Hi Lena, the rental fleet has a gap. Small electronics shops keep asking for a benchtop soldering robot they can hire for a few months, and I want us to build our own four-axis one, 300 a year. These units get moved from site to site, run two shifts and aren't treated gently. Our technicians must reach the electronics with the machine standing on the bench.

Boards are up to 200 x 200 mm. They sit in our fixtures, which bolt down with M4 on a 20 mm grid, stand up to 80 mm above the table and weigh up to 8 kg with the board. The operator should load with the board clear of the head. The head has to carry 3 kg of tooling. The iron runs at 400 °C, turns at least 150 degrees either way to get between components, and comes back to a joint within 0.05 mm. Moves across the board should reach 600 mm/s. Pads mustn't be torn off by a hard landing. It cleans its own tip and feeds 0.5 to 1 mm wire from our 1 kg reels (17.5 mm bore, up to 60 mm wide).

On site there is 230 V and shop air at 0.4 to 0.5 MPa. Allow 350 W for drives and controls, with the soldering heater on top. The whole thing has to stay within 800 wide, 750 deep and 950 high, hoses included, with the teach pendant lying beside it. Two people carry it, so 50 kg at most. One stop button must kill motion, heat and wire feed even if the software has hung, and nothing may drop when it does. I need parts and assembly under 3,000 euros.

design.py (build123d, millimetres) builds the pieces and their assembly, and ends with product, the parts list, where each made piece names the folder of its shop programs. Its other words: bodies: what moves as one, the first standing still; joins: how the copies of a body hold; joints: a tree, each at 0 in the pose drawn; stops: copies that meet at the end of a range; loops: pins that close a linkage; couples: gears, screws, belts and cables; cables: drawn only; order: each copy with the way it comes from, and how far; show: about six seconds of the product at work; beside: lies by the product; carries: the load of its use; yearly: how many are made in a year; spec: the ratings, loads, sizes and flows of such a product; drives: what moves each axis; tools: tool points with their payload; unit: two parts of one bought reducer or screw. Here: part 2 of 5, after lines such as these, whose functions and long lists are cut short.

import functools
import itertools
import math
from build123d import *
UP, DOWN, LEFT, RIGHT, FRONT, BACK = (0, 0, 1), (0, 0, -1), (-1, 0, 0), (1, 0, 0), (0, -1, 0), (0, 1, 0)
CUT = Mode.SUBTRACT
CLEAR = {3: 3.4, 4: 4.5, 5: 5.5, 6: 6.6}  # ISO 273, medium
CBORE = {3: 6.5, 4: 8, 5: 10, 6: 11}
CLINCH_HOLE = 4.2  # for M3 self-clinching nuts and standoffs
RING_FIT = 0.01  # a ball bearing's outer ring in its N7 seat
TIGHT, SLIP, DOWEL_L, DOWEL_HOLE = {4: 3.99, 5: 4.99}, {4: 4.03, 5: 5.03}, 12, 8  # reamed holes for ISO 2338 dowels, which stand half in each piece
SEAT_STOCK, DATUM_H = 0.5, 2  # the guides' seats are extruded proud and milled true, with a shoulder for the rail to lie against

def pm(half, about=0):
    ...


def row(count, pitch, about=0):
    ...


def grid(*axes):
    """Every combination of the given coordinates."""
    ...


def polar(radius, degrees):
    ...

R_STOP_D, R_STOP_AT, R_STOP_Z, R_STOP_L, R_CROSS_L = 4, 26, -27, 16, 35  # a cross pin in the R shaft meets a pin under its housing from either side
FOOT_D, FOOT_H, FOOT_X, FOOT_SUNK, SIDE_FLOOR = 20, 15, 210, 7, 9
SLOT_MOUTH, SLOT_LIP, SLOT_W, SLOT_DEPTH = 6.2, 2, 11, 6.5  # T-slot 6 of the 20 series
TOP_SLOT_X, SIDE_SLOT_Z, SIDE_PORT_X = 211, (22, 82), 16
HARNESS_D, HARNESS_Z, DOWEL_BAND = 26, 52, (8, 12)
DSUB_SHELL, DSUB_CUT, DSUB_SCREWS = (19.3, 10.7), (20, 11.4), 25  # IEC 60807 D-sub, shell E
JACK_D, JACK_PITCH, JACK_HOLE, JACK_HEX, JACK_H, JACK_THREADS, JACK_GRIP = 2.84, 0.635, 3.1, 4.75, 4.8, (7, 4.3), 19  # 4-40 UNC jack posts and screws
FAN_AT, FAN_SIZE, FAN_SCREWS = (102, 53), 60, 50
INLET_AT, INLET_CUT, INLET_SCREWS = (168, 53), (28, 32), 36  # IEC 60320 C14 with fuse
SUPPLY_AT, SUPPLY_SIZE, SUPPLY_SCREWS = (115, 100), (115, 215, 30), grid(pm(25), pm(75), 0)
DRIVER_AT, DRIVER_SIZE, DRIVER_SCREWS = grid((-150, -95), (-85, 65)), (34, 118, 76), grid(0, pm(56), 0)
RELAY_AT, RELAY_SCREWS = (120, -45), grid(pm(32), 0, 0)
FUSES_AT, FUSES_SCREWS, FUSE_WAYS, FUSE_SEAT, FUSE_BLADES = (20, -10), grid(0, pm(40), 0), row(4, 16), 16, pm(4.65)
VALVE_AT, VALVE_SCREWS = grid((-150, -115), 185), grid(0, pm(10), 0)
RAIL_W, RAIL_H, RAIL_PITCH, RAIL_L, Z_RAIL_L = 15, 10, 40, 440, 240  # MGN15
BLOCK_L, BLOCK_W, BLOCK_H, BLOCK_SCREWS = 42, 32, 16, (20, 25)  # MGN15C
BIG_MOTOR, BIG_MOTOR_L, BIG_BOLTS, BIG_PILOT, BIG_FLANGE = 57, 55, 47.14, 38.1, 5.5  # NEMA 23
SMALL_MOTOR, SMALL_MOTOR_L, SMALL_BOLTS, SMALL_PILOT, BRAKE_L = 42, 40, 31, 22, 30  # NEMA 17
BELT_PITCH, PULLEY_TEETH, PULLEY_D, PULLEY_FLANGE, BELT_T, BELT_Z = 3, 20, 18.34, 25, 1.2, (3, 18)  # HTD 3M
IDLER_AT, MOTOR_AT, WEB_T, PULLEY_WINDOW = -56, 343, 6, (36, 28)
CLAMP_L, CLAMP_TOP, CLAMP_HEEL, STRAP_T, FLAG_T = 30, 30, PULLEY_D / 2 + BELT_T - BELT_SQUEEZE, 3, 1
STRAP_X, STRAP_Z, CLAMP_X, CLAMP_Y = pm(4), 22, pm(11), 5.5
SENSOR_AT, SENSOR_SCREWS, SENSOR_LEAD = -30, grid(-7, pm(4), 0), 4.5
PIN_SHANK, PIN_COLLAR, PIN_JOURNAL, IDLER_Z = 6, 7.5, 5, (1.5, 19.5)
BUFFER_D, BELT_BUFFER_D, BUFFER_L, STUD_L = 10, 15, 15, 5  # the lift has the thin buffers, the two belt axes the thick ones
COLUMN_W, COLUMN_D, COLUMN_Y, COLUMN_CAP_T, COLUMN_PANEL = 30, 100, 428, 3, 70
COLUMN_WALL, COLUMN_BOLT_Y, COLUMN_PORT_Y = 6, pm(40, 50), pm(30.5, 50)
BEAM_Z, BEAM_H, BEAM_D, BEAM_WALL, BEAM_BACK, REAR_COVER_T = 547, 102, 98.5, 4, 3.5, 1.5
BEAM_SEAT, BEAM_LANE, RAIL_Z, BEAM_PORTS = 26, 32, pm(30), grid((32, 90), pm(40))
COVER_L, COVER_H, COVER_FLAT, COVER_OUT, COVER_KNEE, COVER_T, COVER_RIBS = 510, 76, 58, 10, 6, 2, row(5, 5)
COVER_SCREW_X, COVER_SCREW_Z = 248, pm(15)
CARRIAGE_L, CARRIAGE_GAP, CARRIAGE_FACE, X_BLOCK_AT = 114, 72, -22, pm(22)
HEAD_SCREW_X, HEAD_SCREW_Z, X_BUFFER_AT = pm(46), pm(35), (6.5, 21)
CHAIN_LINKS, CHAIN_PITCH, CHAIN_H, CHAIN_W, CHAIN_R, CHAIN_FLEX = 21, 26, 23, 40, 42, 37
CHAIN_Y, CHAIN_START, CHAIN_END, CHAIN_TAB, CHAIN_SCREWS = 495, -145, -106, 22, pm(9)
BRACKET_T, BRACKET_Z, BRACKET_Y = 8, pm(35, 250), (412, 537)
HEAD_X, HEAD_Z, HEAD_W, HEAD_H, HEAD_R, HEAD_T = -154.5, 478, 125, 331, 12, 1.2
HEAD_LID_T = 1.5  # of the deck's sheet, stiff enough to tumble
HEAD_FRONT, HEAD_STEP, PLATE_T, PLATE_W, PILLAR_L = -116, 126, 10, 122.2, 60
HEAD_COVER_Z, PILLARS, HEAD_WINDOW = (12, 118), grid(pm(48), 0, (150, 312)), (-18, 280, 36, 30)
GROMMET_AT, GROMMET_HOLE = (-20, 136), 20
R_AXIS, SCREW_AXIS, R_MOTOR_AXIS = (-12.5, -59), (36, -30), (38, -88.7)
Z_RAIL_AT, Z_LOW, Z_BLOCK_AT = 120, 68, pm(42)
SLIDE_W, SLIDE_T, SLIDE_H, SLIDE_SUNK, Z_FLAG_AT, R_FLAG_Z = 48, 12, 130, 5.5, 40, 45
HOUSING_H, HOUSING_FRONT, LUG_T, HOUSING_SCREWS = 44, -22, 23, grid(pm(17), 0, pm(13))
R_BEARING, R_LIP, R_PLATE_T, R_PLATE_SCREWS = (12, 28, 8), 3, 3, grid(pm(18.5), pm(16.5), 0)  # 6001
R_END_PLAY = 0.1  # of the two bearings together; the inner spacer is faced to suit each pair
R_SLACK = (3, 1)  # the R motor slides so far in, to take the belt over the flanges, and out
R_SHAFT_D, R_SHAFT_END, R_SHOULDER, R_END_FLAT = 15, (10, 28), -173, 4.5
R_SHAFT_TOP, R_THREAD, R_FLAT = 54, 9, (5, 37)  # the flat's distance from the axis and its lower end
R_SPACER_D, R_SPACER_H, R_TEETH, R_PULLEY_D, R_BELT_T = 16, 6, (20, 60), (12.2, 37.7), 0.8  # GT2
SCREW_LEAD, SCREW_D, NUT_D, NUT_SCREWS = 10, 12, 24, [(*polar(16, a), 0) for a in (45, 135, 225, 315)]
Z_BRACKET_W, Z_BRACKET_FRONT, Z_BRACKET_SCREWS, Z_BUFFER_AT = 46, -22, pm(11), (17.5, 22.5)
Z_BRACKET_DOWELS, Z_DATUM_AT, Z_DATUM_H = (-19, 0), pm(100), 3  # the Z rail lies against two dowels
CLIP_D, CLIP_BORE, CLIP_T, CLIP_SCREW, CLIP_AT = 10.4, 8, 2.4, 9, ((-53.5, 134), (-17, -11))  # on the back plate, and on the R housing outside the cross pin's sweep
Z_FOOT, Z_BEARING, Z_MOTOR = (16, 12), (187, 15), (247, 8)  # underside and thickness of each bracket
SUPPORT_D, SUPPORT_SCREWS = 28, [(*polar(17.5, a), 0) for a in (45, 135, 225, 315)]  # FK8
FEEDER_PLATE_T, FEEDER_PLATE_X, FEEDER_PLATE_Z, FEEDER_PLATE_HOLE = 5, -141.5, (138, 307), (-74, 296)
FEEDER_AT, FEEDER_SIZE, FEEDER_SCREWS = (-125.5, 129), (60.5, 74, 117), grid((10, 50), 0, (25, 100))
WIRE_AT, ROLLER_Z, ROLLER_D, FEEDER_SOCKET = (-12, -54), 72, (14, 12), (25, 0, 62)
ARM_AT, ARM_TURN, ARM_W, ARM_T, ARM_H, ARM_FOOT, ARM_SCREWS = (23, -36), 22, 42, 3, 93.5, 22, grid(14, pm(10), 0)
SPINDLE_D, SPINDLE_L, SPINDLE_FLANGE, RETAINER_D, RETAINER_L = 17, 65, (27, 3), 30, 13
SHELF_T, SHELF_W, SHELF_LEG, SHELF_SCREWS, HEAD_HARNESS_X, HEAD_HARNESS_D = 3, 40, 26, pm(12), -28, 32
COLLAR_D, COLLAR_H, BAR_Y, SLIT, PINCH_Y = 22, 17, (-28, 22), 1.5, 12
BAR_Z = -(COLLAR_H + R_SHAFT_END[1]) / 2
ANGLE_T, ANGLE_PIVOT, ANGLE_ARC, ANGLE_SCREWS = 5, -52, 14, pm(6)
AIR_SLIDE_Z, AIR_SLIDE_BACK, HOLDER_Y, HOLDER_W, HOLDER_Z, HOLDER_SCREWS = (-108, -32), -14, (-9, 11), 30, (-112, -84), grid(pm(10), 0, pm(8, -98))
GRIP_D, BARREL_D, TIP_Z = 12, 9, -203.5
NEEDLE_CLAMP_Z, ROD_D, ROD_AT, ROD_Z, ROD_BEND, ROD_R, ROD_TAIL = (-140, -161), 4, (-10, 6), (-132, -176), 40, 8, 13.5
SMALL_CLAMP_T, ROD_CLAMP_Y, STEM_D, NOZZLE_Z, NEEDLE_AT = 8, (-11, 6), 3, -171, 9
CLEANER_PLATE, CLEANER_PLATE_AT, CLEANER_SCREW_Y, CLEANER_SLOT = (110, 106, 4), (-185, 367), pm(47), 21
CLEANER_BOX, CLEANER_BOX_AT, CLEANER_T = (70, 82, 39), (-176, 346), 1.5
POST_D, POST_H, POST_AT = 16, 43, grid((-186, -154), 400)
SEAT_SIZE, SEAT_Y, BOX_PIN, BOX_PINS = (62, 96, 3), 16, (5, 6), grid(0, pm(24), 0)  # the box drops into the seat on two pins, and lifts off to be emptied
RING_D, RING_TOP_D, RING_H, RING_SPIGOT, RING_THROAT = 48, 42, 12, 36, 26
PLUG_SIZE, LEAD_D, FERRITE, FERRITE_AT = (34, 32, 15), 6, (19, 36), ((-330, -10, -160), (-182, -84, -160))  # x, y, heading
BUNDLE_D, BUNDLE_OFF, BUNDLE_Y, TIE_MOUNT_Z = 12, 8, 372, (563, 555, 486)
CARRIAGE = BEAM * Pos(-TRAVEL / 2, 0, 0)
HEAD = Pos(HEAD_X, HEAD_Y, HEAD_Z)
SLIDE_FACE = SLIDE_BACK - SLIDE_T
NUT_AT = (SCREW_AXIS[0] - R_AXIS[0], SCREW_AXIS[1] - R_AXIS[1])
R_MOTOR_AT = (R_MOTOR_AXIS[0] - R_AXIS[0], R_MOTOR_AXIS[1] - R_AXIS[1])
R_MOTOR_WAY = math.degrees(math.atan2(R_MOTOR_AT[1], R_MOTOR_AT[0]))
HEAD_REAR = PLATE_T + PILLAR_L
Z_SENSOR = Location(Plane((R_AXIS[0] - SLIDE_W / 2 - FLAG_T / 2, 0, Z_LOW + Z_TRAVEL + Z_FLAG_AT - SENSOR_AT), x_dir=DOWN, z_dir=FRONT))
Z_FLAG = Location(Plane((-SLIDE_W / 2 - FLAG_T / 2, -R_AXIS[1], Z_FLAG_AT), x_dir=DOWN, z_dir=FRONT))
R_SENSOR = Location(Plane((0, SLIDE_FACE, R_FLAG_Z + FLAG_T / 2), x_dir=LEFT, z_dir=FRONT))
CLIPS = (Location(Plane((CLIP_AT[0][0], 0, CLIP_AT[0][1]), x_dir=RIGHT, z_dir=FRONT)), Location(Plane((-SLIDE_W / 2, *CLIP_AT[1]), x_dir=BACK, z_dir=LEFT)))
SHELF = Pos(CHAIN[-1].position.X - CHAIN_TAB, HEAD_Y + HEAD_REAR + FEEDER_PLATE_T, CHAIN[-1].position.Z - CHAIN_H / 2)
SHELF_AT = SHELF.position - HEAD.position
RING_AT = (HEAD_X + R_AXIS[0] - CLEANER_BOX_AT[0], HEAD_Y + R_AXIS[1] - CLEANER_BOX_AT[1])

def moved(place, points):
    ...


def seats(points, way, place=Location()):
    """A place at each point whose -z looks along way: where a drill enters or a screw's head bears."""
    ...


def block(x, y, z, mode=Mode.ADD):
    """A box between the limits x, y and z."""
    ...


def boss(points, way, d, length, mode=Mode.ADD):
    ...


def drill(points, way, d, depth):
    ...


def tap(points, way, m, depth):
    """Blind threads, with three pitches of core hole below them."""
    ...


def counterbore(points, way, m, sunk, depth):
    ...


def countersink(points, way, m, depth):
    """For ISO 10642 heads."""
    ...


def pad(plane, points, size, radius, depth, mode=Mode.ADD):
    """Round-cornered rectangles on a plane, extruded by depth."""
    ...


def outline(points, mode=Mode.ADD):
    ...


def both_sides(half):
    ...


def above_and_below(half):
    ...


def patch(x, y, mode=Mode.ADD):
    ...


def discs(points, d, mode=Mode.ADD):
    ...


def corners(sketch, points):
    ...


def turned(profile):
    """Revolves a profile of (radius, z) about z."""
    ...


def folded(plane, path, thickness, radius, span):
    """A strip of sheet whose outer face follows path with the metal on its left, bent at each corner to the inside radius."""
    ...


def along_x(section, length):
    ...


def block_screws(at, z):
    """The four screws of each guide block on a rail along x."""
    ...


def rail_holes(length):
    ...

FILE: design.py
def make_beam_end_piece():
    with BuildPart() as piece:
        pad(Plane.XZ, [(0, 0)], (COVER_L - 2 * COVER_SCREW_X, COVER_FLAT - 3), 1, COVER_OUT - COVER_T)
        drill(grid(0, 0, COVER_SCREW_Z), FRONT, CLEAR[4], COVER_OUT)
    return piece.part


CARRIAGE_BACK, CARRIAGE_WEB, CARRIAGE_RIB = BEAM_SEAT - BLOCK_H, 3.5, -2.5


def carriage_section():
    """Two arms reach round the beam's cover to the head."""
    groove, back, face = BEAM_LANE - CLAMP_TOP, CARRIAGE_BACK + SEAT_STOCK, CARRIAGE_FACE - SEAT_STOCK
    with BuildSketch() as section:
        outline(above_and_below([(groove, 14), (back, 14), (back, 46), (CARRIAGE_WEB, 46), (CARRIAGE_WEB, 44.5), (face, 44.5), (face, 29),
                                 (-11, 29), (-11, 39), (CARRIAGE_WEB, 39), (CARRIAGE_WEB, 24), (CARRIAGE_RIB, 24)]))
    return section.sketch


CARRIAGE_SCREWS = [(x, CARRIAGE_WEB if abs(z + rail) > 24 else CARRIAGE_RIB, z + rail) for rail in RAIL_Z for x, z, _ in block_screws(X_BLOCK_AT, 0)]
CARRIAGE_CLAMP_SCREWS = grid(CLAMP_X, CARRIAGE_RIB, CLAMP_Y)


def make_carriage():
    with BuildPart() as carriage:
        along_x(carriage_section(), CARRIAGE_L)
        for y in ((CARRIAGE_BACK, CARRIAGE_BACK + SEAT_STOCK), (CARRIAGE_FACE - SEAT_STOCK, CARRIAGE_FACE)):
            block(pm(CARRIAGE_L / 2), y, pm(BEAM_H / 2), CUT)
        for z in ((28, 47), (-47, -28)):
            block(pm(CARRIAGE_GAP / 2), (CARRIAGE_FACE, CARRIAGE_WEB), z, CUT)
        drill(CARRIAGE_SCREWS + CARRIAGE_CLAMP_SCREWS, BACK, CLEAR[3], CARRIAGE_BACK - CARRIAGE_RIB)
        drill(grid(HEAD_SCREW_X, CARRIAGE_FACE, HEAD_SCREW_Z), BACK, 5, 11)
    return carriage.part


def make_controller_bracket():
    y, z = sum(BRACKET_Y) / 2, sum(BRACKET_Z) / 2
    with BuildPart() as bracket:
        pad(Plane.YZ, [(y - COLUMN_Y, 0)], (BRACKET_Y[1] - BRACKET_Y[0] + 16, 100), 4, -BRACKET_T)
        countersink(grid(-BRACKET_T, COLUMN_PORT_Y, tuple(h - z for h in BRACKET_Z)), RIGHT, 4, BRACKET_T)
        drill(grid(0, tuple(v - COLUMN_Y for v in BRACKET_Y), tuple(h - z for h in BRACKET_Z)), LEFT, CLEAR[4], BRACKET_T)
    return bracket.part


# ================================================================ head
HEAD_SCREWS = moved(HEAD.inverse() * CARRIAGE * Pos(0, CARRIAGE_FACE - PLATE_T, 0), grid(HEAD_SCREW_X, 0, HEAD_SCREW_Z))
Z_RAIL_HOLES = grid(R_AXIS[0], 0, tuple(Z_RAIL_AT + z for z in rail_holes(Z_RAIL_L)))
Z_BRACKET_HOLES, Z_DOWELS = ([(SCREW_AXIS[0] + x, PLATE_T, z + t / 2) for z, t in (Z_FOOT, Z_BEARING, Z_MOTOR) for x in xs] for xs in (Z_BRACKET_SCREWS, Z_BRACKET_DOWELS))
Z_DATUMS = grid(R_AXIS[0] - RAIL_W / 2 - 2, PLATE_T, tuple(Z_RAIL_AT + z for z in Z_DATUM_AT))


def make_back_plate():
    height = HEAD_H - 5
    with BuildPart() as plate:
        pad(Plane.XZ, [(0, height / 2)], (PLATE_W, height), 2, -PLATE_T)
        pad(Plane.XZ, [HEAD_WINDOW[:2]], HEAD_WINDOW[2:], 8, -PLATE_T, CUT)
        counterbore(HEAD_SCREWS, BACK, 5, 5.5, PLATE_T)
        drill(Z_RAIL_HOLES + moved(Z_SENSOR, SENSOR_SCREWS) + moved(CLIPS[0], [(CLIP_SCREW, 0, 0)]), BACK, 3, PLATE_T)
        drill(Z_DOWELS + Z_DATUMS, FRONT, TIGHT[4], PLATE_T)
        drill(moved(Z_SENSOR, [(0, 0, 0)]), BACK, SENSOR_LEAD, PLATE_T)
        counterbore(Z_BRACKET_HOLES, FRONT, 4, 4.5, PLATE_T)
        drill(PILLARS, BACK, 5, PLATE_T)
        tap(grid(-PLATE_W / 2, PLATE_T / 2, HEAD_COVER_Z), RIGHT, 3, 7)
        tap(grid(PLATE_W / 2, PLATE_T / 2, HEAD_COVER_Z), LEFT, 3, 7)
    return plate.part


def make_head_cover():
    half, rear = HEAD_W / 2, HEAD_REAR - 0.5
    with BuildPart() as cover:
        folded(Plane.XY, [(-half, rear), (-half, HEAD_FRONT), (half, HEAD_FRONT), (half, rear)], HEAD_T, HEAD_R - HEAD_T, (0, HEAD_H))
        block(pm(half), (PLATE_T, rear), (0, HEAD_STEP), CUT)
        drill(grid(-half, PLATE_T / 2, HEAD_COVER_Z), RIGHT, CLEAR[3], HEAD_W)
        drill([(-half, *GROMMET_AT)], RIGHT, GROMMET_HOLE, HEAD_T)
    return cover.part


def make_head_lid():
    half, front = HEAD_W / 2 - HEAD_T, HEAD_FRONT + HEAD_T
    with BuildPart() as lid:
        with BuildSketch() as sketch:
            patch(pm(half), (front, HEAD_REAR - 0.5))
            fillet(corners(sketch, grid(pm(half), front)), HEAD_R - HEAD_T)
        extrude(amount=HEAD_LID_T, dir=UP)
    return lid.part


SHELF_HOLES = [(x, 0, 9 - SHELF_LEG) for x in SHELF_SCREWS]
HEAD_HARNESS_Z = SHELF_AT.Z + CHAIN_H / 2


def make_feeder_plate():
    half, (low, high) = HEAD_W / 2, FEEDER_PLATE_Z
    with BuildPart() as plate:
        with BuildSketch(Plane.XZ) as sketch:
            outline([(-half, HEAD_STEP), (half, HEAD_STEP), (half, HEAD_H), (-half, HEAD_H), (-half, high), (FEEDER_PLATE_X, high), (FEEDER_PLATE_X, low), (-half, low)])
            fillet(sketch.vertices(), 1)
            discs([FEEDER_PLATE_HOLE], 6.6, CUT)
            discs([(HEAD_HARNESS_X, HEAD_HARNESS_Z)], HEAD_HARNESS_D, CUT)
            discs([(FEEDER_AT[0] + FEEDER_SOCKET[0], FEEDER_AT[1] + FEEDER_SOCKET[2])], 14, CUT)
        extrude(amount=FEEDER_PLATE_T, dir=BACK)
        drill(PILLARS, BACK, CLEAR[5], FEEDER_PLATE_T)
        drill(moved(Pos(FEEDER_AT[0], 0, FEEDER_AT[1]), FEEDER_SCREWS), BACK, CLEAR[4], FEEDER_PLATE_T)
        drill(moved(Pos(SHELF_AT.X, 0, SHELF_AT.Z), SHELF_HOLES), BACK, 4, FEEDER_PLATE_T)
    return plate.part


SHELF_CHAIN_SCREWS = grid(0, tuple(CHAIN_Y - SHELF.position.Y + y for y in CHAIN_SCREWS), 0)


def make_chain_shelf():
    reach = CHAIN_Y + CHAIN_W / 2 - SHELF.position.Y
    with BuildPart() as shelf:
        folded(Plane.YZ, [(reach, 0), (0, 0), (0, -SHELF_LEG)], SHELF_T, SHELF_T, pm(SHELF_W / 2))
        drill(SHELF_HOLES, BACK, CLEAR[4], SHELF_T)
        drill(SHELF_CHAIN_SCREWS, DOWN, 3, SHELF_T)
    return shelf.part


def z_bracket(thickness):
    """The blank of a bracket round the ball screw, with two threads and two dowel holes toward the back plate."""
    with BuildSketch(mode=Mode.PRIVATE) as sketch:
        patch(pm(Z_BRACKET_W / 2), (Z_BRACKET_FRONT, -SCREW_AXIS[1]))
        fillet(corners(sketch, grid(pm(Z_BRACKET_W / 2), Z_BRACKET_FRONT)), 3)
    extrude(sketch.sketch, thickness, dir=UP)
    tap(grid(Z_BRACKET_SCREWS, -SCREW_AXIS[1], thickness / 2), FRONT, 4, 8)
    drill(grid(Z_BRACKET_DOWELS, -SCREW_AXIS[1], thickness / 2), FRONT, SLIP[4], DOWEL_HOLE)


def lead_in(points, way, d, size=0.4):
    """A 45 degree chamfer at the mouth of a bore."""
    with Locations(*seats(points, way)):
        Cone(d / 2, d / 2 + size, size, align=(Align.CENTER, Align.CENTER, Align.MAX), mode=CUT)


FOOT_BEARING = (8, 22, 7)  # 608
FOOT_BORE, R_BORE = FOOT_BEARING[1] - RING_FIT, R_BEARING[1] - RING_FIT


def make_z_foot():
    top = Z_FOOT[1]
    with BuildPart() as foot:
        z_bracket(top)
        drill([(0, 0, top)], DOWN, FOOT_BORE, FOOT_BEARING[2])
        drill([(0, 0, top)], DOWN, 18, top)
        lead_in([(0, 0, top)], DOWN, FOOT_BORE)
        drill([(*Z_BUFFER_AT, top)], DOWN, 4, top)
    return foot.part


def make_z_bearing_bracket():
    top = Z_BEARING[1]
    with BuildPart() as bracket:
        z_bracket(top)
        drill([(0, 0, top)], DOWN, SUPPORT_D, top)
        lead_in([(0, 0, top)], DOWN, SUPPORT_D)
        tap(moved(Pos(0, 0, top), SUPPORT_SCREWS), DOWN, 3, 8)
        tap([(*Z_BUFFER_AT, 0)], UP, 4, 8)
    return bracket.part


SMALL_MOTOR_SCREWS = grid(pm(SMALL_BOLTS / 2), pm(SMALL_BOLTS / 2), 0)


def make_z_motor_bracket():
    top = Z_MOTOR[1]
    with BuildPart() as bracket:
        z_bracket(top)
        drill([(0, 0, top)], DOWN, SMALL_PILOT, top)
        lead_in([(0, 0, top)], DOWN, SMALL_PILOT)
        drill(SMALL_MOTOR_SCREWS, UP, CLEAR[3], top)
    return bracket.part


SLIDE_BLOCK_SCREWS = [(x, SLIDE_FACE, z) for z, x, _ in block_screws(Z_BLOCK_AT, 0)]


def make_z_slide():
    with BuildPart() as slide:
        pad(Plane.XZ.offset(-SLIDE_FACE), [(0, 0)], (SLIDE_W, SLIDE_H), 2, -SLIDE_T)
        counterbore(SLIDE_BLOCK_SCREWS, BACK, 3, SLIDE_SUNK, SLIDE_T)
        drill(moved(Pos(0, SLIDE_FACE, 0), HOUSING_SCREWS), BACK, CLEAR[4], SLIDE_T)
        tap(moved(R_SENSOR, SENSOR_SCREWS), BACK, 3, 6)
        tap(moved(Z_FLAG, grid(STRAP_X, FLAG_T / 2, STRAP_Z)), RIGHT, 3, 6)
    return slide.part


LUG_TOP = LUG_T - HOUSING_H / 2


def make_r_housing():
    half, top, (x, y) = SLIDE_W / 2, HOUSING_H / 2, NUT_AT
    near, far, right = y + Z_BRACKET_FRONT, y - SCREW_AXIS[1] - 2, x + Z_BRACKET_W / 2
    with BuildPart() as housing:
        with BuildSketch(Plane.XY.offset(-top)) as sketch:
            outline([(-half, HOUSING_FRONT), (half, HOUSING_FRONT), (half, near), (right, near), (right, far), (half + 8, far), (half + 8, SLIDE_FACE), (-half, SLIDE_FACE)])
            fillet(corners(sketch, [(half, near), (half + 8, SLIDE_FACE)]), 8)
            fillet(corners(sketch, [*grid(pm(half), HOUSING_FRONT), *grid(right, (near, far)), (half + 8, far)]), 2)
        extrude(amount=HOUSING_H, dir=UP)
        block((half, right), (HOUSING_FRONT, far), (LUG_TOP, top), CUT)
        drill([(0, 0, top)], DOWN, R_BORE, HOUSING_H - R_LIP)
        drill([(0, 0, top)], DOWN, R_BEARING[1] - 4, HOUSING_H)
        lead_in([(0, 0, top)], DOWN, R_BORE)
        drill([(x, y, LUG_TOP)], DOWN, NUT_D + 0.2, LUG_T)
        tap(moved(Pos(x, y, LUG_TOP), NUT_SCREWS), DOWN, 4, 8)
        tap(moved(Pos(0, 0, top), R_PLATE_SCREWS), DOWN, 4, 7)
        tap(moved(Pos(0, SLIDE_FACE, 0), HOUSING_SCREWS), FRONT, 4, 9)
        drill([(0, R_STOP_AT, -top)], UP, TIGHT[R_STOP_D], R_STOP_L / 2 + 2)
        tap(moved(CLIPS[1], [(CLIP_SCREW, 0, 0)]), RIGHT, 3, 7)
    return housing.part


def make_r_motor_plate():
    half, (x, y), size = SLIDE_W / 2, R_MOTOR_AT, SMALL_MOTOR / 2 + 0.5
    with BuildPart() as plate:
        with BuildSketch() as sketch:
            outline([(-half, SLIDE_FACE - 1), (-half, HOUSING_FRONT), (14, HOUSING_FRONT), (x - size, y - size), (x + size, y - size), (x + size, y + size), (40, y + size), (half, 4), (half, SLIDE_FACE - 1)])
            fillet(sketch.vertices(), 5)
            Circle(R_BEARING[1] / 2 - 2, mode=CUT)
            discs(R_PLATE_SCREWS, CLEAR[4], CUT)
            with Locations(R_MOTOR_AT), Locations(polar((R_SLACK[1] - R_SLACK[0]) / 2, R_MOTOR_WAY)):
                SlotOverall(SMALL_PILOT + 0.5 + sum(R_SLACK), SMALL_PILOT + 0.5, rotation=R_MOTOR_WAY, mode=CUT)
                with Locations(*SMALL_MOTOR_SCREWS):
                    SlotOverall(CLEAR[3] + sum(R_SLACK), CLEAR[3], rotation=R_MOTOR_WAY, mode=CUT)
        extrude(amount=R_PLATE_T, dir=UP)
    return plate.part


R_SEAT = R_LIP - HOUSING_H / 2
R_SLEEVE_L = HOUSING_H - R_LIP - 2 * R_BEARING[2]
R_INNER_SPACER_L, R_PULLEY_SPACER_L = R_SLEEVE_L - R_END_PLAY, R_SPACER_H + R_END_PLAY  # the locknut takes up the end play, and the fits preload the pair back to back
R_SHAFT_FOOT = R_SHOULDER - R_SHAFT_END[1]
R_FITS = (R_SHAFT_END[0] / 2 - 0.01, R_BEARING[0] / 2 + 0.005, R_BEARING[0] / 2 - 0.01)  # radii in the clamp, the lower bearing and the pulley; the upper ring slides on
R_SHAFT_PROFILE = [(0, R_SHAFT_FOOT), (R_FITS[0] - 0.5, R_SHAFT_FOOT), (R_FITS[0], R_SHAFT_FOOT + 0.5), (R_FITS[0], R_SHOULDER), (R_SHAFT_D / 2, R_SHOULDER), (R_SHAFT_D / 2, R_SEAT),
                   (R_FITS[1], R_SEAT), (R_FITS[1], R_SEAT + R_BEARING[2]), (R_BEARING[0] / 2, R_SEAT + R_BEARING[2] + 1), (R_BEARING[0] / 2, HOUSING_H / 2),
                   (R_FITS[2], HOUSING_H / 2 + 1), (R_FITS[2], R_SHAFT_TOP - 0.8), (R_FITS[2] - 0.8, R_SHAFT_TOP), (0, R_SHAFT_TOP)]


def make_r_shaft():
    with BuildPart() as shaft:
        turned(R_SHAFT_PROFILE)
        block((R_FLAT[0], R_SHAFT_D), pm(R_SHAFT_D), (R_FLAT[1], R_SHAFT_TOP), CUT)  # for the pulley's set screw and the flag
        block((-R_SHAFT_D, -R_END_FLAT), pm(R_SHAFT_D), (R_SHAFT_FOOT, R_SHOULDER - COLLAR_H), CUT)  # it clocks the soldering unit
        drill([(0, R_SHAFT_D / 2, R_STOP_Z)], FRONT, TIGHT[R_STOP_D], R_SHAFT_D)
    return shaft.part


def ring_profile(outer, bore, height, edge=0.3):
    """A ring with its outer edges broken."""
    return [(bore / 2, 0), (outer / 2 - edge, 0), (outer / 2, edge), (outer / 2, height - edge), (outer / 2 - edge, height), (bore / 2, height)]


def ring(*sizes):
    turned(ring_profile(*sizes))


def make_bearing_sleeve():
    with BuildPart() as sleeve:
        ring(R_BEARING[1] - 0.2, R_BEARING[1] - 4, R_SLEEVE_L)
    return sleeve.part


def make_pulley_spacer():
    with BuildPart() as spacer:
        ring(R_SPACER_D, R_BEARING[0] + 0.2, R_PULLEY_SPACER_L)
    return spacer.part


def make_inner_spacer():
    with BuildPart() as spacer:
        ring(R_SPACER_D, R_BEARING[0] + 0.2, R_INNER_SPACER_L)
    return spacer.part


def make_r_flag():
    """A half disc: one edge is home, and the sensor tells on which side the iron stands; the stop pin keeps the other edge 9 degrees away."""
    with BuildPart() as flag:
        with BuildSketch():
            Circle(SLIDE_FACE - 7.5)
            patch((0, SLIDE_FACE), pm(SLIDE_FACE), CUT)
            Circle(11)
            with BuildSketch(mode=CUT):
                Circle(R_BEARING[0] / 2 + 0.1)
                patch((R_FLAT[0] + 0.1, 10), pm(10), CUT)
        extrude(amount=FLAG_T, dir=UP)
    return flag.part


def make_spool_arm():
    top, knee = SPINDLE_FLANGE[0] / 2, ARM_H - 30
    with BuildPart() as arm:
        folded(Plane.XZ, [(0, knee), (0, 0), (ARM_FOOT, 0)], ARM_T, ARM_T, pm(ARM_W / 2))
        with BuildSketch(Plane.YZ):
            outline(both_sides([(ARM_W / 2, knee), (top, ARM_H)]))
            discs([(0, ARM_H)], 2 * top)
        extrude(amount=ARM_T, dir=RIGHT)
        drill([(0, 0, ARM_H)], RIGHT, CLEAR[5], ARM_T)
        drill(ARM_SCREWS, UP, CLEAR[4], ARM_T)
    return arm.part


SPINDLE_TOP, SPINDLE_STUD, SPINDLE_RELIEF = SPINDLE_FLANGE[1] + SPINDLE_L, 11, (6, 2.5)
SPINDLE_PROFILE = [(0, 0), (SPINDLE_FLANGE[0] / 2, 0), (SPINDLE_FLANGE[0] / 2, SPINDLE_FLANGE[1] - 0.5), (SPINDLE_FLANGE[0] / 2 - 0.5, SPINDLE_FLANGE[1]), (SPINDLE_D / 2, SPINDLE_FLANGE[1]),
                   (SPINDLE_D / 2, SPINDLE_TOP - 0.5), (SPINDLE_D / 2 - 0.5, SPINDLE_TOP), (SPINDLE_RELIEF[0] / 2, SPINDLE_TOP), (SPINDLE_RELIEF[0] / 2, SPINDLE_TOP + SPINDLE_RELIEF[1]),
                   (4, SPINDLE_TOP + SPINDLE_RELIEF[1]), (4, SPINDLE_TOP + SPINDLE_STUD - 0.8), (3.2, SPINDLE_TOP + SPINDLE_STUD), (0, SPINDLE_TOP + SPINDLE_STUD)]


def make_spindle():
    with BuildPart() as spindle:
        turned(SPINDLE_PROFILE)
        tap([(0, 0, 0)], UP, 5, 10)
    return spindle.part


def make_retainer():
    with BuildPart() as retainer:  # knurled on the lathe
        ring(RETAINER_D, 8, RETAINER_L, 0.8)
    return retainer.part


# ================================================================ soldering unit
def make_shaft_clamp():
    half, length = COLLAR_D / 2, R_SHAFT_END[1]
    with BuildPart() as clamp:
        pad(Plane.XY.offset(-length), [(0, sum(BAR_Y) / 2)], (COLLAR_D, BAR_Y[1] - BAR_Y[0]), 1, length - COLLAR_H)
        boss([(0, 0, 0)], DOWN, COLLAR_D - 1, COLLAR_H)
        drill([(0, 0, 0)], DOWN, R_SHAFT_END[0], length)
        lead_in([(0, 0, 0)], DOWN, R_SHAFT_END[0])
        block(pm(SLIT / 2), (0, BAR_Y[1]), (-length, 0), CUT)
        block(pm(SLIT / 2), (-half, 0), (1 - COLLAR_H, 0), CUT)
        drill([(half, PINCH_Y, BAR_Z)], LEFT, CLEAR[4], half)
        drill([(half, PINCH_Y, BAR_Z)], LEFT, 4, COLLAR_D)
        drill([(-half, 0, BAR_Z)], RIGHT, 4, half)
        tap(grid(ANGLE_SCREWS, BAR_Y[0], BAR_Z), BACK, 3, 8)
    return clamp.part


def make_angle_bracket():
    half, foot = COLLAR_D / 2, ANGLE_PIVOT - 8
    with BuildPart() as bracket:
        with BuildSketch(Plane.XZ) as sketch:
            outline([(-half, -COLLAR_H), (half, -COLLAR_H), (half, foot), (-half - 8, foot)])
            fillet(sketch.vertices(), 1.5)
            with BuildLine(mode=Mode.PRIVATE) as arc:
                CenterArc((0, ANGLE_PIVOT), ANGLE_ARC, 76, 28)
            SlotArc(arc.edge(), CLEAR[3] + 0.2, mode=CUT)
        extrude(amount=ANGLE_T, dir=FRONT)
        drill([*grid(ANGLE_SCREWS, 0, BAR_Z), (0, 0, ANGLE_PIVOT)], FRONT, CLEAR[3], ANGLE_T)
    return bracket.part


HOLDER_MID, HOLDER_SUNK = sum(HOLDER_Z) / 2, 8


def make_iron_holder():
    depth, height = HOLDER_Y[1] - HOLDER_Y[0], HOLDER_Z[1] - HOLDER_Z[0]
    with BuildPart() as holder:
        pad(Plane.XY.offset(HOLDER_Z[0]), [(0, sum(HOLDER_Y) / 2)], (HOLDER_W, depth), 1, height)
        drill([(0, 0, HOLDER_Z[1])], DOWN, GRIP_D, height)
        lead_in([(0, 0, HOLDER_Z[1])], DOWN, GRIP_D)
        counterbore(moved(Pos(0, HOLDER_Y[1], 0), HOLDER_SCREWS), FRONT, 3, HOLDER_SUNK, depth)
        drill([(0, HOLDER_Y[1], HOLDER_MID)], FRONT, 4, HOLDER_Y[1])
    return holder.part


ROD_WAY, ROD_OUT, LOBE_R = Vector(*ROD_AT).normalized(), math.hypot(*ROD_AT), 5.5


def make_needle_clamp():
    half, lean = SMALL_CLAMP_T / 2, math.degrees(math.acos((BARREL_D - LOBE_R) / ROD_OUT))
    way = math.degrees(math.atan2(ROD_AT[1], ROD_AT[0]))
    flanks = [(polar(BARREL_D, a), tuple(c + v for c, v in zip(ROD_AT, polar(LOBE_R, a)))) for a in pm(lean, way)]
    with BuildPart() as clamp:
        with BuildSketch(Plane.XY.offset(-half)):
            Circle(BARREL_D)
            discs([ROD_AT], 2 * LOBE_R)
            outline([*flanks[0], *flanks[1][::-1]])
            Circle(BARREL_D / 2, mode=CUT)
            discs([ROD_AT], ROD_D + 0.1, CUT)
        extrude(amount=SMALL_CLAMP_T, dir=UP)
        drill([(BARREL_D, 0, 0)], LEFT, 3, BARREL_D)
        drill([ROD_WAY * (ROD_OUT + LOBE_R)], -ROD_WAY, 3, LOBE_R)
    return clamp.part


def make_needle_rod():
    with BuildPart() as rod:
        with BuildLine(Plane.XZ):
            Line((0, ROD_Z[0] - ROD_Z[1]), (0, 0))
            knee = JernArc((0, 0), (0, 0, -1), ROD_R, -ROD_BEND)
            PolarLine(knee @ 1, ROD_TAIL, -90 - ROD_BEND)
        with BuildSketch(Plane.XY.offset(ROD_Z[0] - ROD_Z[1])):
            Circle(ROD_D / 2)
        sweep()
    return rod.part


def make_rod_clamp():
    half, (front, back) = SMALL_CLAMP_T / 2, ROD_CLAMP_Y
    with BuildPart() as clamp:
        pad(Plane.XY.offset(-half), [(0, (front + back) / 2)], (SMALL_CLAMP_T, back - front), 1, SMALL_CLAMP_T)
        drill([(0, 0, half)], DOWN, ROD_D + 0.1, SMALL_CLAMP_T)
        drill([(-half, -ROD_AT[1], 0)], RIGHT, STEM_D + 0.1, SMALL_CLAMP_T)
        drill([(0, back, 0)], FRONT, 3, back)
        drill([(0, front, 0)], BACK, 3, -ROD_AT[1] - front)
    return clamp.part


# ================================================================ tip cleaner
CLEANER_SCREWS = grid(-TOP_SLOT_X - CLEANER_PLATE_AT[0], CLEANER_SCREW_Y, CLEANER_PLATE[2])
LID_SCREW = (CLEANER_BOX[0] / 2, -30, 28)


def make_cleaner_plate():
    with BuildPart() as plate:
        pad(Plane.XY, [(0, 0)], CLEANER_PLATE[:2], 2, CLEANER_PLATE[2])
        with BuildSketch():
            with Locations(*((x - CLEANER_SLOT / 2, y) for x, y, _ in CLEANER_SCREWS)):
                SlotCenterToCenter(CLEANER_SLOT, CLEAR[4])
        extrude(amount=CLEANER_PLATE[2], dir=UP, mode=CUT)
        countersink([(x - CLEANER_PLATE_AT[0], y - CLEANER_PLATE_AT[1], 0) for x, y in POST_AT], UP, 4, CLEANER_PLATE[2])
    return plate.part


def make_cleaner_post():
    with BuildPart() as post:
        ring(POST_D, 0, POST_H, 0.5)
        tap([(0, 0, 0)], UP, 4, 8)
        tap([(0, 0, POST_H)], DOWN, 4, 8)
    return post.part


def make_cleaner_seat():
    with BuildPart() as seat:
        pad(Plane.XY, [(0, SEAT_Y)], SEAT_SIZE[:2], 3, -SEAT_SIZE[2])
        drill([(x - CLEANER_BOX_AT[0], y - CLEANER_BOX_AT[1], 0) for x, y in POST_AT], DOWN, CLEAR[4], SEAT_SIZE[2])
        drill(BOX_PINS, DOWN, BOX_PIN[0] + 0.3, SEAT_SIZE[2])
    return seat.part

def make_cleaner_box():
    """A channel; its two ends are welded on all round, so that the box is tight."""
    x, y, height, t = CLEANER_BOX[0] / 2, CLEANER_BOX[1] / 2, CLEANER_BOX[2], CLEANER_T
    with BuildPart() as box:
        folded(Plane.XZ, [(-x, height), (-x, 0), (x, 0), (x, height)], t, t, pm(y - t))
        drill([LID_SCREW], LEFT, CLEAR[3], t)
    return box.part


def make_cleaner_box_end():
    x = CLEANER_BOX[0] / 2
    with BuildPart() as end:
        with BuildSketch(Plane.XZ) as sketch:
            patch(pm(x), (0, CLEANER_BOX[2]))
            fillet(corners(sketch, grid(pm(x), 0)), 2 * CLEANER_T)
        extrude(amount=CLEANER_T, dir=BACK)
    return end.part


def make_cleaner_lid():
    x, y, t = CLEANER_BOX[0] / 2 - CLEANER_T - 0.1, CLEANER_BOX[1] / 2, CLEANER_T
    with BuildPart() as lid:
        folded(Plane.XZ, [(x, -17), (x, t), (-x, t), (-x, -17)], t, t, pm(y - t - 1))
        block(pm(x - 3 * t), pm(y), (0, t))
        drill([(*RING_AT, 0)], UP, RING_SPIGOT + 0.4, t)
        drill([(x, LID_SCREW[1], LID_SCREW[2] - CLEANER_BOX[2])], LEFT, CLINCH_HOLE, t)
    return lid.part


RING_OUTSIDE = [(RING_TOP_D / 2 - 1.5, RING_H), (RING_TOP_D / 2, RING_H - 1.5), (RING_TOP_D / 2, 6), (RING_D / 2 - 1, 6), (RING_D / 2, 5), (RING_D / 2, 0), (RING_SPIGOT / 2, 0), (RING_SPIGOT / 2, -5)]
RING_FUNNEL = [(15, RING_H), (RING_THROAT / 2, 6), (RING_THROAT / 2, -5)]


def make_cleaner_ring():
    with BuildPart() as funnel:
        turned(RING_OUTSIDE + RING_FUNNEL[::-1])
    return funnel.part


# ================================================================ standard parts
def hexagon(across, z, mode=Mode.ADD):
    with BuildSketch(Plane.XY.offset(z[0]), mode=Mode.PRIVATE) as sketch:
        RegularPolygon(across / 2, 6, major_radius=False)
    extrude(sketch.sketch, z[1] - z[0], dir=UP, mode=mode)


def shank(m, length):
    return [(0, -length), (0.38 * m, -length), (m / 2, 0.12 * m - length)]


KEY = {3: 2.5, 4: 3, 5: 4, 6: 5}


@functools.cache
def make_cap_screw(m, length):  # ISO 4762
    head = {3: 5.5, 4: 7, 5: 8.5, 6: 10}[m] / 2
    with BuildPart() as screw:
        turned([*shank(m, length), (m / 2, 0), (head, 0), (head, 0.9 * m), (head - 0.1 * m, m), (0, m)])
        hexagon(KEY[m], (0.45 * m, m), CUT)
    return screw.part


@functools.cache
def make_button_screw(m, length):  # ISO 7380
    head, high = 0.95 * m, 0.55 * m
    with BuildPart() as screw:
        with BuildSketch(Plane.XZ):
            with BuildLine():
                Polyline((0.39 * m, high), (0, high), *shank(m, length), (m / 2, 0), (head, 0), (head, 0.08 * m))
                RadiusArc((head, 0.08 * m), (0.39 * m, high), -m)
            make_face()
        revolve(axis=Axis.Z)
        hexagon(0.5 * m + 0.5, (0.2 * m, high), CUT)
    return screw.part


@functools.cache
def make_sunk_screw(m, length):  # ISO 10642
    with BuildPart() as screw:
        turned([*shank(m, length), (m / 2, -0.62 * m), (1.12 * m, 0), (0, 0)])
        hexagon(0.5 * m + 0.5, (-0.4 * m, 0), CUT)
    return screw.part


@functools.cache
def make_set_screw(m, length):  # ISO 4026
    with BuildPart() as screw:
        turned([*shank(m, length), (m / 2, 0), (0, 0)])
        hexagon(m / 2, (-0.45 * m, 0), CUT)
    return screw.part


@functools.cache
def make_nut(thread, across, height):
    with BuildPart() as nut:
        hexagon(across, (0, height))
        drill([(0, 0, 0)], UP, thread, height)
    return nut.part


@functools.cache
def make_tube(outer, bore, height):
    """Washers, bearing rings and press-in standoffs."""
    with BuildPart() as tube:
        boss([(0, 0, 0)], UP, outer, height)
        drill([(0, 0, 0)], UP, bore, height)
    return tube.part


def make_clip():  # DIN 6799 4
    with BuildPart() as clip:
        add(make_tube(9, 4, 0.7))
        block((0, 5), pm(1.65), (0, 1), CUT)
    return clip.part


@functools.cache
def make_stud(m, length):  # self-clinching, with its head flush in the sheet
    with BuildPart() as stud:
        boss([(0, 0, 0)], UP, m, length)
    return stud.part


@functools.cache
def make_clinch_nut():  # M3; z = 0 is the sheet's face
    with BuildPart() as nut:
        turned([(1.5, -0.9), (CLINCH_HOLE / 2, -0.9), (CLINCH_HOLE / 2, 0), (3.15, 0), (3.15, 1.5), (1.5, 1.5)])
    return nut.part


LUG_BARREL = (-13, 0, 2)


@functools.cache
def make_lug():
    with BuildPart() as lug:
        boss([(0, 0, 0)], UP, 9, 0.8)
        block((LUG_BARREL[0], 0), pm(1.5), (0, 0.8))
        boss([LUG_BARREL], RIGHT, 3.6, 6)
        drill([(0, 0, 0)], UP, 4.3, 0.8)
    return lug.part


@functools.cache
def make_t_nut(m):
    """z = 0 is the face of the slotted profile."""
    with BuildPart() as nut:
        block(pm(SLOT_W / 2 - 0.3), pm(6), (-SLOT_DEPTH + 0.3, -SLOT_LIP))
        block(pm(SLOT_MOUTH / 2 - 0.05), pm(6), (-SLOT_LIP, -0.2))
        drill([(0, 0, 0)], DOWN, m, SLOT_DEPTH)
    return nut.part


@functools.cache
def make_pillar(across, length, d, stud, socket):
    """Hexagon spacers and jack posts, male below and female above."""
    with BuildPart() as pillar:
        hexagon(across, (0, length))
        boss([(0, 0, 0)], DOWN, d, stud)
        drill([(0, 0, length)], DOWN, d, socket)
    return pillar.part


def make_jack_post():
    return make_pillar(JACK_HEX, JACK_H, JACK_D, *JACK_THREADS)


JACKSCREW_L = JACK_GRIP - JACK_H + 3.5


def make_jackscrew():
    with BuildPart() as screw:
        ring(6.5, 0, 17, 0.5)
        boss([(0, 0, 0)], DOWN, JACK_D, JACKSCREW_L)
    return screw.part


@functools.cache
def make_pin(d, length):
    """ISO 2338 dowels, and weld pins."""
    with BuildPart() as pin:
        ring(d, 0, length, 0.1 * d)
    return pin.part


def make_foot():
    with BuildPart() as foot:
        turned([(CLEAR[5] / 2, 0), (FOOT_D / 2, 0), (FOOT_D / 2 - 1, -FOOT_H), (CBORE[5] / 2, -FOOT_H), (CBORE[5] / 2, -FOOT_SUNK), (CLEAR[5] / 2, -FOOT_SUNK)])
    return foot.part


@functools.cache
def make_buffer(d):
    with BuildPart() as buffer:
        ring(d, 0, BUFFER_L, 1)
        boss([(0, 0, 0)], DOWN, 4, STUD_L)
    return buffer.part


def make_lead_clip():
    with BuildPart() as clip:
        with BuildSketch(Plane.XZ.offset(-5)):
            discs([(0, CLIP_D / 2)], CLIP_D)
            patch((0, CLIP_SCREW + 4), (0, CLIP_T))
            discs([(0, CLIP_D / 2)], CLIP_BORE, CUT)
        extrude(amount=10, dir=FRONT)
        drill([(CLIP_SCREW, 0, 0)], UP, CLEAR[3], CLIP_T)
    return clip.part


def make_bush(length):  # lines a hole that the harness passes
    return make_tube(HARNESS_D + 0.5, HARNESS_D - 2, length)


def make_grommet():
    with BuildPart() as grommet:
        neck = GROMMET_HOLE / 2
        turned([(8, 1), (neck + 2, 1), (neck + 2, 0), (neck, 0), (neck, -HEAD_T), (neck + 0.6, -HEAD_T), (neck - 0.5, -HEAD_T - 2), (8, -HEAD_T - 2)])
    return grommet.part


# ================================================================ bought motion parts
RAIL_HALF = [(RAIL_W / 2, 0), (RAIL_W / 2, 6), (RAIL_W / 2 - 1, 7), (RAIL_W / 2, 8), (RAIL_W / 2, RAIL_H)]
RAIL_SUNK = 4.5


@functools.cache
def make_rail(length):
    with BuildPart() as rail:
        with BuildSketch(mode=Mode.PRIVATE) as section:
            outline(both_sides(RAIL_HALF))
        along_x(section.sketch, length)
        drill(grid(rail_holes(length), 0, RAIL_H), DOWN, 3.5, RAIL_H)
        drill(grid(rail_holes(length), 0, RAIL_H), DOWN, 6, RAIL_SUNK)
    return rail.part


def make_block():
    with BuildPart() as guide:
        with BuildSketch(mode=Mode.PRIVATE) as section:
            patch(pm(BLOCK_W / 2), (4, BLOCK_H))
            outline(both_sides([(y + 0.04, z + 0.04 * (z == RAIL_H)) for y, z in RAIL_HALF]), CUT)
        along_x(section.sketch, BLOCK_L)
        for end in (-1, 1):
            block((end * 13.5, end * BLOCK_L / 2), pm(BLOCK_W / 2), (BLOCK_H - 0.6, BLOCK_H), CUT)
        drill(block_screws((0,), BLOCK_H), DOWN, 3, 4)
    return guide.part


def motor_case(size, z, corner):
    with BuildSketch(Plane.XY.offset(z[0]), mode=Mode.PRIVATE) as sketch:
        Rectangle(size, size)
        chamfer(sketch.vertices(), corner)
    extrude(sketch.sketch, z[1] - z[0], dir=UP)


BIG_MOTOR_SCREWS = grid(pm(BIG_BOLTS / 2), pm(BIG_BOLTS / 2), -BIG_FLANGE)


def make_big_motor():
    with BuildPart() as motor:
        pad(Plane.XY, [(0, 0)], (BIG_MOTOR, BIG_MOTOR), 4, -BIG_FLANGE)
        motor_case(BIG_MOTOR, (-BIG_MOTOR_L, -BIG_FLANGE), 4)
        drill(BIG_MOTOR_SCREWS, DOWN, 11, BIG_MOTOR_L)
        for x, y, _ in BIG_MOTOR_SCREWS:
            block((x, 2 * x), (math.copysign(BIG_BOLTS / 2 - 5.5, y), 2 * y), (-BIG_MOTOR_L, -BIG_FLANGE), CUT)
            block((math.copysign(BIG_BOLTS / 2 - 5.5, x), 2 * x), (y, 2 * y), (-BIG_MOTOR_L, -BIG_FLANGE), CUT)
        drill(BIG_MOTOR_SCREWS, UP, CLEAR[4], BIG_FLANGE)
        boss([(0, 0, 0)], UP, BIG_PILOT, 1.6)
        block((-BIG_MOTOR / 2 - 5, 0), pm(8), (2 - BIG_MOTOR_L, 10 - BIG_MOTOR_L))  # keyed socket
        drill([(0, 0, 2)], DOWN, 8.1, 14)
        drill([(0, 0, -12)], DOWN, 26.1, 30)
    return motor.part


@functools.cache
def make_small_motor(brake=0):
    with BuildPart() as motor:
        motor_case(SMALL_MOTOR, (-SMALL_MOTOR_L, 0), 4)
        if brake:
            boss([(0, 0, -SMALL_MOTOR_L)], DOWN, SMALL_MOTOR - 2, brake)
        boss([(0, 0, 0)], UP, SMALL_PILOT - 0.04, 2)
        block((-SMALL_MOTOR / 2 - 5, 0), pm(6), (1 - SMALL_MOTOR_L, 9 - SMALL_MOTOR_L))  # keyed socket
        drill(SMALL_MOTOR_SCREWS, DOWN, 3, 4.5)
        drill([(0, 0, 2)], DOWN, 5.1, 12)
        drill([(0, 0, -10)], DOWN, 22.1, 20)
    return motor.part


@functools.cache
def make_rotor(d, length, drum, z):
    """A stepper's rotor and its shaft, with a flat for the set screw."""
    with BuildPart() as rotor:
        boss([(0, 0, length)], DOWN, d, length - z[1] + 1)
        boss([(0, 0, z[1] - 0.05)], DOWN, drum, z[1] - z[0] - 0.1)
        block((d / 2 - 0.5, d), pm(d), (4, length), CUT)
    return rotor.part


def toothed(teeth, d, groove, z):
    with BuildSketch(Plane.XY.offset(z[0]), mode=Mode.PRIVATE) as sketch:
        Circle(d / 2)
        with PolarLocations(d / 2 - groove / 6, teeth):
            Circle(groove / 2, mode=CUT)
    extrude(sketch.sketch, z[1] - z[0], dir=UP)


PULLEY_HUB, PULLEY_SET_Z = 18, -2


def make_pulley():
    low, high = IDLER_Z
    with BuildPart() as pulley:
        toothed(PULLEY_TEETH, PULLEY_D, 1.9, (low + 1, high - 1))
        boss(grid(0, 0, (low, high - 1)), UP, PULLEY_FLANGE, 1)
        boss([(0, 0, low)], DOWN, PULLEY_HUB, 7.5)
        drill([(0, 0, high)], DOWN, 8, 30)
        drill([(0, 0, PULLEY_SET_Z)], RIGHT, 4, PULLEY_HUB)
    return pulley.part


def make_idler():
    low, high = IDLER_Z
    with BuildPart() as idler:
        toothed(PULLEY_TEETH, PULLEY_D, 1.9, (low + 1, high - 1))
        boss(grid(0, 0, (low, high - 1)), UP, PULLEY_FLANGE, 1)
        drill(grid(0, 0, (low, high - 4)), UP, 13 - RING_FIT, 4)
        drill([(0, 0, low)], UP, 11, high)
    return idler.part


def belt_loop(first, second, span, thickness, z):
    """A belt round two pulleys that stand span apart on x; its teeth are left off"""
    lean = math.degrees(math.acos((first - second) / 2 / span))
    with BuildSketch(Plane.XY.offset(z[0]), mode=Mode.PRIVATE) as sketch:
        for more, mode in ((thickness, Mode.ADD), (0, CUT)):
            (a, b), (c, d) = polar(first / 2 + more, lean), polar(second / 2 + more, lean)
            with BuildLine():
                ThreePointArc((a, b), (-first / 2 - more, 0), (a, -b))
                Line((a, -b), (span + c, -d))
                ThreePointArc((span + c, -d), (span + second / 2 + more, 0), (span + c, d))
                Line((span + c, d), (a, b))
            make_face(mode=mode)
    extrude(sketch.sketch, z[1] - z[0], dir=UP)


def make_belt():
    with BuildPart() as belt:
        belt_loop(PULLEY_D, PULLEY_D, MOTOR_AT - IDLER_AT, BELT_T, BELT_Z)
    return belt.part


def make_r_belt():
    with BuildPart() as belt:
        belt_loop(R_PULLEY_D[1], R_PULLEY_D[0], math.hypot(*R_MOTOR_AT), R_BELT_T, (1.5, 7.5))
    return belt.part


R_HUB, R_SET_Z = (15, 22), 13


def make_r_pulley(k):
    """0: the motor's, 1: the shaft's."""
    with BuildPart() as pulley:
        toothed(R_TEETH[k], R_PULLEY_D[k], 1.15, (1, 8))
        boss(grid(0, 0, (0, 8)), UP, R_PULLEY_D[k] + 4.5, 1)
        boss([(0, 0, 9)], UP, R_HUB[k], 8)
        drill([(0, 0, 0)], UP, (5, R_BEARING[0])[k], 17)
        drill([(0, 0, R_SET_Z)], RIGHT, 4, R_HUB[k])
    return pulley.part


SUPPORT_Z = (Z_BEARING[0] + 1, sum(Z_BEARING), sum(Z_BEARING) + 9)  # foot, underside of the flange, top
COUPLING_Z, COUPLING_D, COUPLING_L, COUPLING_SET_Z = SUPPORT_Z[2] + 9, 20, 25, (6, 19)


def make_ball_screw():
    foot, top = sum(Z_FOOT), SUPPORT_Z[2]
    with BuildPart() as screw:
        turned([(0, foot - 7), (4, foot - 7), (4, foot + 0.5), (SCREW_D / 2, foot + 0.5), (SCREW_D / 2, SUPPORT_Z[0]), (4, SUPPORT_Z[0]), (4, top + 7), (3, top + 7), (3, top + 20), (0, top + 20)])
        block((2.5, 4), pm(4), (top + 10, top + 20), CUT)
    return screw.part


def make_ball_nut():
    with BuildPart() as nut:
        boss([(0, 0, 0)], UP, 40, 10)
        for side in (-1, 1):
            block((side * 15, side * 21), pm(20), (0, 10), CUT)
        boss([(0, 0, 0)], DOWN, NUT_D, 30)
        drill([(0, 0, 10)], DOWN, SCREW_D + 0.08, 40)
        drill(NUT_SCREWS, UP, CLEAR[4], 10)
    return nut.part


SUPPORT_RINGS = [(6.5, SUPPORT_Z[0]), (6.5, SUPPORT_Z[1] - 10), (9, SUPPORT_Z[1] - 10), (9, SUPPORT_Z[1] + 4), (6.5, SUPPORT_Z[1] + 4), (6.5, SUPPORT_Z[2] + 0.5)]


def make_support():
    with BuildPart() as support:
        pad(Plane.XY.offset(SUPPORT_Z[1]), [(0, 0)], (35, 35), 4, SUPPORT_Z[2] - SUPPORT_Z[1])
        boss([(0, 0, SUPPORT_Z[0])], UP, SUPPORT_D - 0.03, SUPPORT_Z[1] - SUPPORT_Z[0])
        drill([(0, 0, SUPPORT_Z[0])], UP, 13.1, 30)
        drill([(0, 0, SUPPORT_Z[1] - 10.03)], UP, 18.1, 14.06)
        counterbore(moved(Pos(0, 0, SUPPORT_Z[2]), SUPPORT_SCREWS), DOWN, 3, 4, 9)
    return support.part


def make_support_rings():
    with BuildPart() as rings:
        turned([(4, SUPPORT_Z[0]), *SUPPORT_RINGS, (4, SUPPORT_Z[2] + 0.5)])
    return rings.part


def make_coupling():
    with BuildPart() as coupling:
        ring(COUPLING_D, 5, COUPLING_L, 0.5)
        drill([(0, 0, 0)], UP, 6, COUPLING_L / 2)
        drill(grid(0, 0, COUPLING_SET_Z), RIGHT, 4, COUPLING_D)
    return coupling.part


def make_sensor():
    with BuildPart() as sensor:
        block(pm(3), pm(6.7), (0, 14))
        block(pm(3), pm(2.5), (6, 14), CUT)
        block((-11, -3), pm(6.7), (0, 2))
        drill(SENSOR_SCREWS, UP, 3.2, 2)
    return sensor.part


def chain_link(outer, inner, bars):
    """Side plates from the pivot at 0 to the next, lapping outside at the first and inside at the second; z points into the loop."""
    half, wide, pitch = CHAIN_H / 2, CHAIN_W / 2, CHAIN_PITCH
    for side in (-1, 1):
        for wanted, own, other, y in ((outer, 0, pitch, (wide - 2, wide)), (inner, pitch, 0, (wide - 4.2, wide - 2.2)), (True, None, None, (wide - 4.2, wide))):
            if not wanted:
                continue
            with BuildSketch(Plane.XZ.offset(-side * y[0]), mode=Mode.PRIVATE) as sketch:
                patch((7, pitch - 7), pm(half))
                discs([(x, 0) for x in (0, pitch) if x != own], CHAIN_H + 0.6, CUT)
                if own is not None:
                    patch(sorted((own, pitch / 2)), pm(half))
                    discs([(own, 0)], CHAIN_H)
                if own == 0:
                    Circle(2.5, mode=CUT)
            extrude(sketch.sketch, y[1] - y[0], dir=(0, side, 0))
        if inner:
            boss([(pitch, side * (wide - 2.2), 0)], (0, side, 0), 4.8, 1.6)
    for side, x in zip((-1, 1), bars):
        block(x, pm(wide - 4.2), (side * half, side * (half - 2.5)))


def make_chain_link():
    with BuildPart() as link:
        chain_link(True, True, ((8, 18), (9.5, 16.5)))
    return link.part


def make_chain_fixed_end():
    with BuildPart() as end:
        chain_link(False, True, ((-2, 18), (9.5, 16.5)))
        drill(grid(CHAIN_PITCH - CHAIN_TAB, CHAIN_SCREWS, 0), DOWN, CLEAR[3], CHAIN_H)
    return end.part


def make_chain_moving_end():
    with BuildPart() as end:
        chain_link(True, False, ((8, 16), (9.5, CHAIN_TAB + 6)))
        drill(grid(CHAIN_TAB, CHAIN_SCREWS, 0), UP, CLEAR[3], CHAIN_H)
    return end.part


# ================================================================ bought electric and air parts
def make_supply():
    x, y, high = SUPPLY_SIZE[0] / 2, SUPPLY_SIZE[1] / 2, SUPPLY_SIZE[2]
    with BuildPart() as supply:
        block(pm(x), pm(y), (0, high))
        block(pm(x - 2), (-y, 16 - y), (16, high), CUT)
        for at in row(10, 9.5):
            block(pm(0.7, at), (-y, 16 - y), (16, 22))
        drill([(10, 55, high)], DOWN, 58, 2)
        boss([(10, 55, high)], DOWN, 24, 2)
        drill(SUPPLY_SCREWS, UP, 4, 5)
    return supply.part


def make_driver():
    x, y, high = DRIVER_SIZE[0] / 2, DRIVER_SIZE[1] / 2, DRIVER_SIZE[2]
    with BuildPart() as driver:
        block(pm(x), pm(y), (0, 3))
        block(pm(x), pm(y - 11), (3, high))
        for z in row(6, 10, high / 2):
            block((-x, 8 - x), pm(y - 11), pm(3, z), CUT)
        for at in pm(26):
            block((2, 12), pm(16, at), (high, high + 9))
        drill(DRIVER_SCREWS, UP, CLEAR[4], 3)
    return driver.part


def make_relay():
    with BuildPart() as relay:
        block(pm(37), pm(8), (0, 2))
        block(pm(25), pm(17), (0, 42))
        for x in row(4, 12):
            block(pm(3, x), pm(0.5), (42, 50))
        drill(RELAY_SCREWS, UP, CLEAR[4], 2)
    return relay.part


FUSE_OUTLETS, FUSE_FEEDS = grid(-19, FUSE_WAYS, FUSE_SEAT), grid(19, pm(16), FUSE_SEAT)


def make_fuse_block():
    """Each way has a fused screw and a 0 V screw; two studs feed them."""
    with BuildPart() as fuses:
        block(pm(25), pm(45), (0, 8))
        block(pm(25), pm(34), (8, FUSE_SEAT))
        boss([(x, y + aside, z) for x, y, z in FUSE_OUTLETS for aside in pm(4)], UP, 6, 3)
        boss(FUSE_FEEDS, UP, 7, 8)
        for x, y in grid(FUSE_BLADES, FUSE_WAYS):
            block(pm(2.58, x), pm(0.3, y), (FUSE_SEAT - 7, FUSE_SEAT), CUT)
        drill(FUSES_SCREWS, UP, CLEAR[4], 8)
    return fuses.part


def make_fuse():  # ISO 8820-3, type C
    with BuildPart() as fuse:
        block(pm(9.55), pm(2.55), (0, 12.3))
        for x in FUSE_BLADES:
            block(pm(2.6, x), pm(0.32), (-6.5, 0))
    return fuse.part


def make_valve(outlets):
    """The inlet is the port next to the coil."""
    with BuildPart() as valve:
        block(pm(9), pm(26), (0, 17))
        block(pm(11), (-60, -26), (0, 30))
        boss(grid(0, row(3, 20)[:1 + outlets], 17), UP, 9, 13)
        drill(VALVE_SCREWS, UP, CLEAR[3], 17)
    return valve.part


def make_fan():
    with BuildPart() as fan:
        pad(Plane.XY, [(0, 0)], (FAN_SIZE, FAN_SIZE), 4, 15)
        drill([(0, 0, 0)], UP, FAN_SIZE - 3, 15)
        boss([(0, 0, 1)], UP, 26, 13)
        with Locations((0, 0, 7)), PolarLocations(FAN_SIZE / 3 + 1, 7):
            Box(18, 12, 1, rotation=(35, 0, 0))
        drill(grid(pm(FAN_SCREWS / 2), pm(FAN_SCREWS / 2), 0), UP, 4.3, 15)
    return fan.part


def panel_part(flange, body, depth, screws, thick):
    """A socket that goes in from the front: z = 0 is the panel's face, and z points out."""
    pad(Plane.XY, [(0, 0)], flange, 2, thick)
    pad(Plane.XY, [(0, 0)], body, 3, -depth)
    drill(grid(pm(screws / 2), 0, 0), UP, 3.2, thick)


def make_inlet():
    with BuildPart() as inlet:
        panel_part((INLET_SCREWS + 8, INLET_CUT[1] + 3), (INLET_CUT[0] - 0.6, INLET_CUT[1] - 0.6), 28, INLET_SCREWS, 3)
        pad(Plane.XY.offset(3), [(0, 4)], (24, 16), 3, -16, CUT)
        for x, y in ((-7, 2), (7, 2), (0, 6)):
            block(pm(1, x), pm(2, y), (-13, 1))
    return inlet.part


@functools.cache
def make_d_sub(shell, screws):
    with BuildPart() as socket:
        panel_part((screws + 6, 12.6), shell, 10, screws, 1)
        pad(Plane.XY.offset(1), [(0, 0)], (screws - 8.6, 8), 2.5, 6)
    return socket.part


def make_plug():
    """Its mouth is at y = 0, and the lead leaves toward -y."""
    wide, long, thick = PLUG_SIZE
    with BuildPart() as plug:
        with BuildSketch(Plane.XY.offset(-thick / 2)) as sketch:
            outline(both_sides([(wide / 2, 0), (wide / 2, -20), (9, -22), (7, -long)]))
            fillet(sketch.vertices(), 1.5)
        extrude(amount=thick, dir=UP)
        boss([(0, -long, 0)], FRONT, 10, 8)
        pad(Plane.XZ, [(0, 0)], (DSUB_SCREWS - 8.64, 7.96), 2.5, 6.5, CUT)  # the shell grips its socket
        drill(grid(pm(DSUB_SCREWS / 2), 0, 0), FRONT, 6, JACK_H)
        drill(grid(pm(DSUB_SCREWS / 2), 0, 0), FRONT, JACK_HOLE, long)
        drill(grid(pm(DSUB_SCREWS / 2), -JACK_GRIP, 0), FRONT, 7, long)
    return plug.part


def make_ferrite():
    with BuildPart() as ferrite:
        ring(FERRITE[0], LEAD_D, FERRITE[1], 3)
    return ferrite.part


def make_tie():
    with BuildPart() as tie:
        boss([(0, 0, -1.5)], UP, BUNDLE_D + 2, 3)
        block((-BUNDLE_D / 2 - 5, 0), pm(2.5), pm(2))
        drill([(0, 0, -2)], UP, BUNDLE_D - 1, 4)
    return tie.part
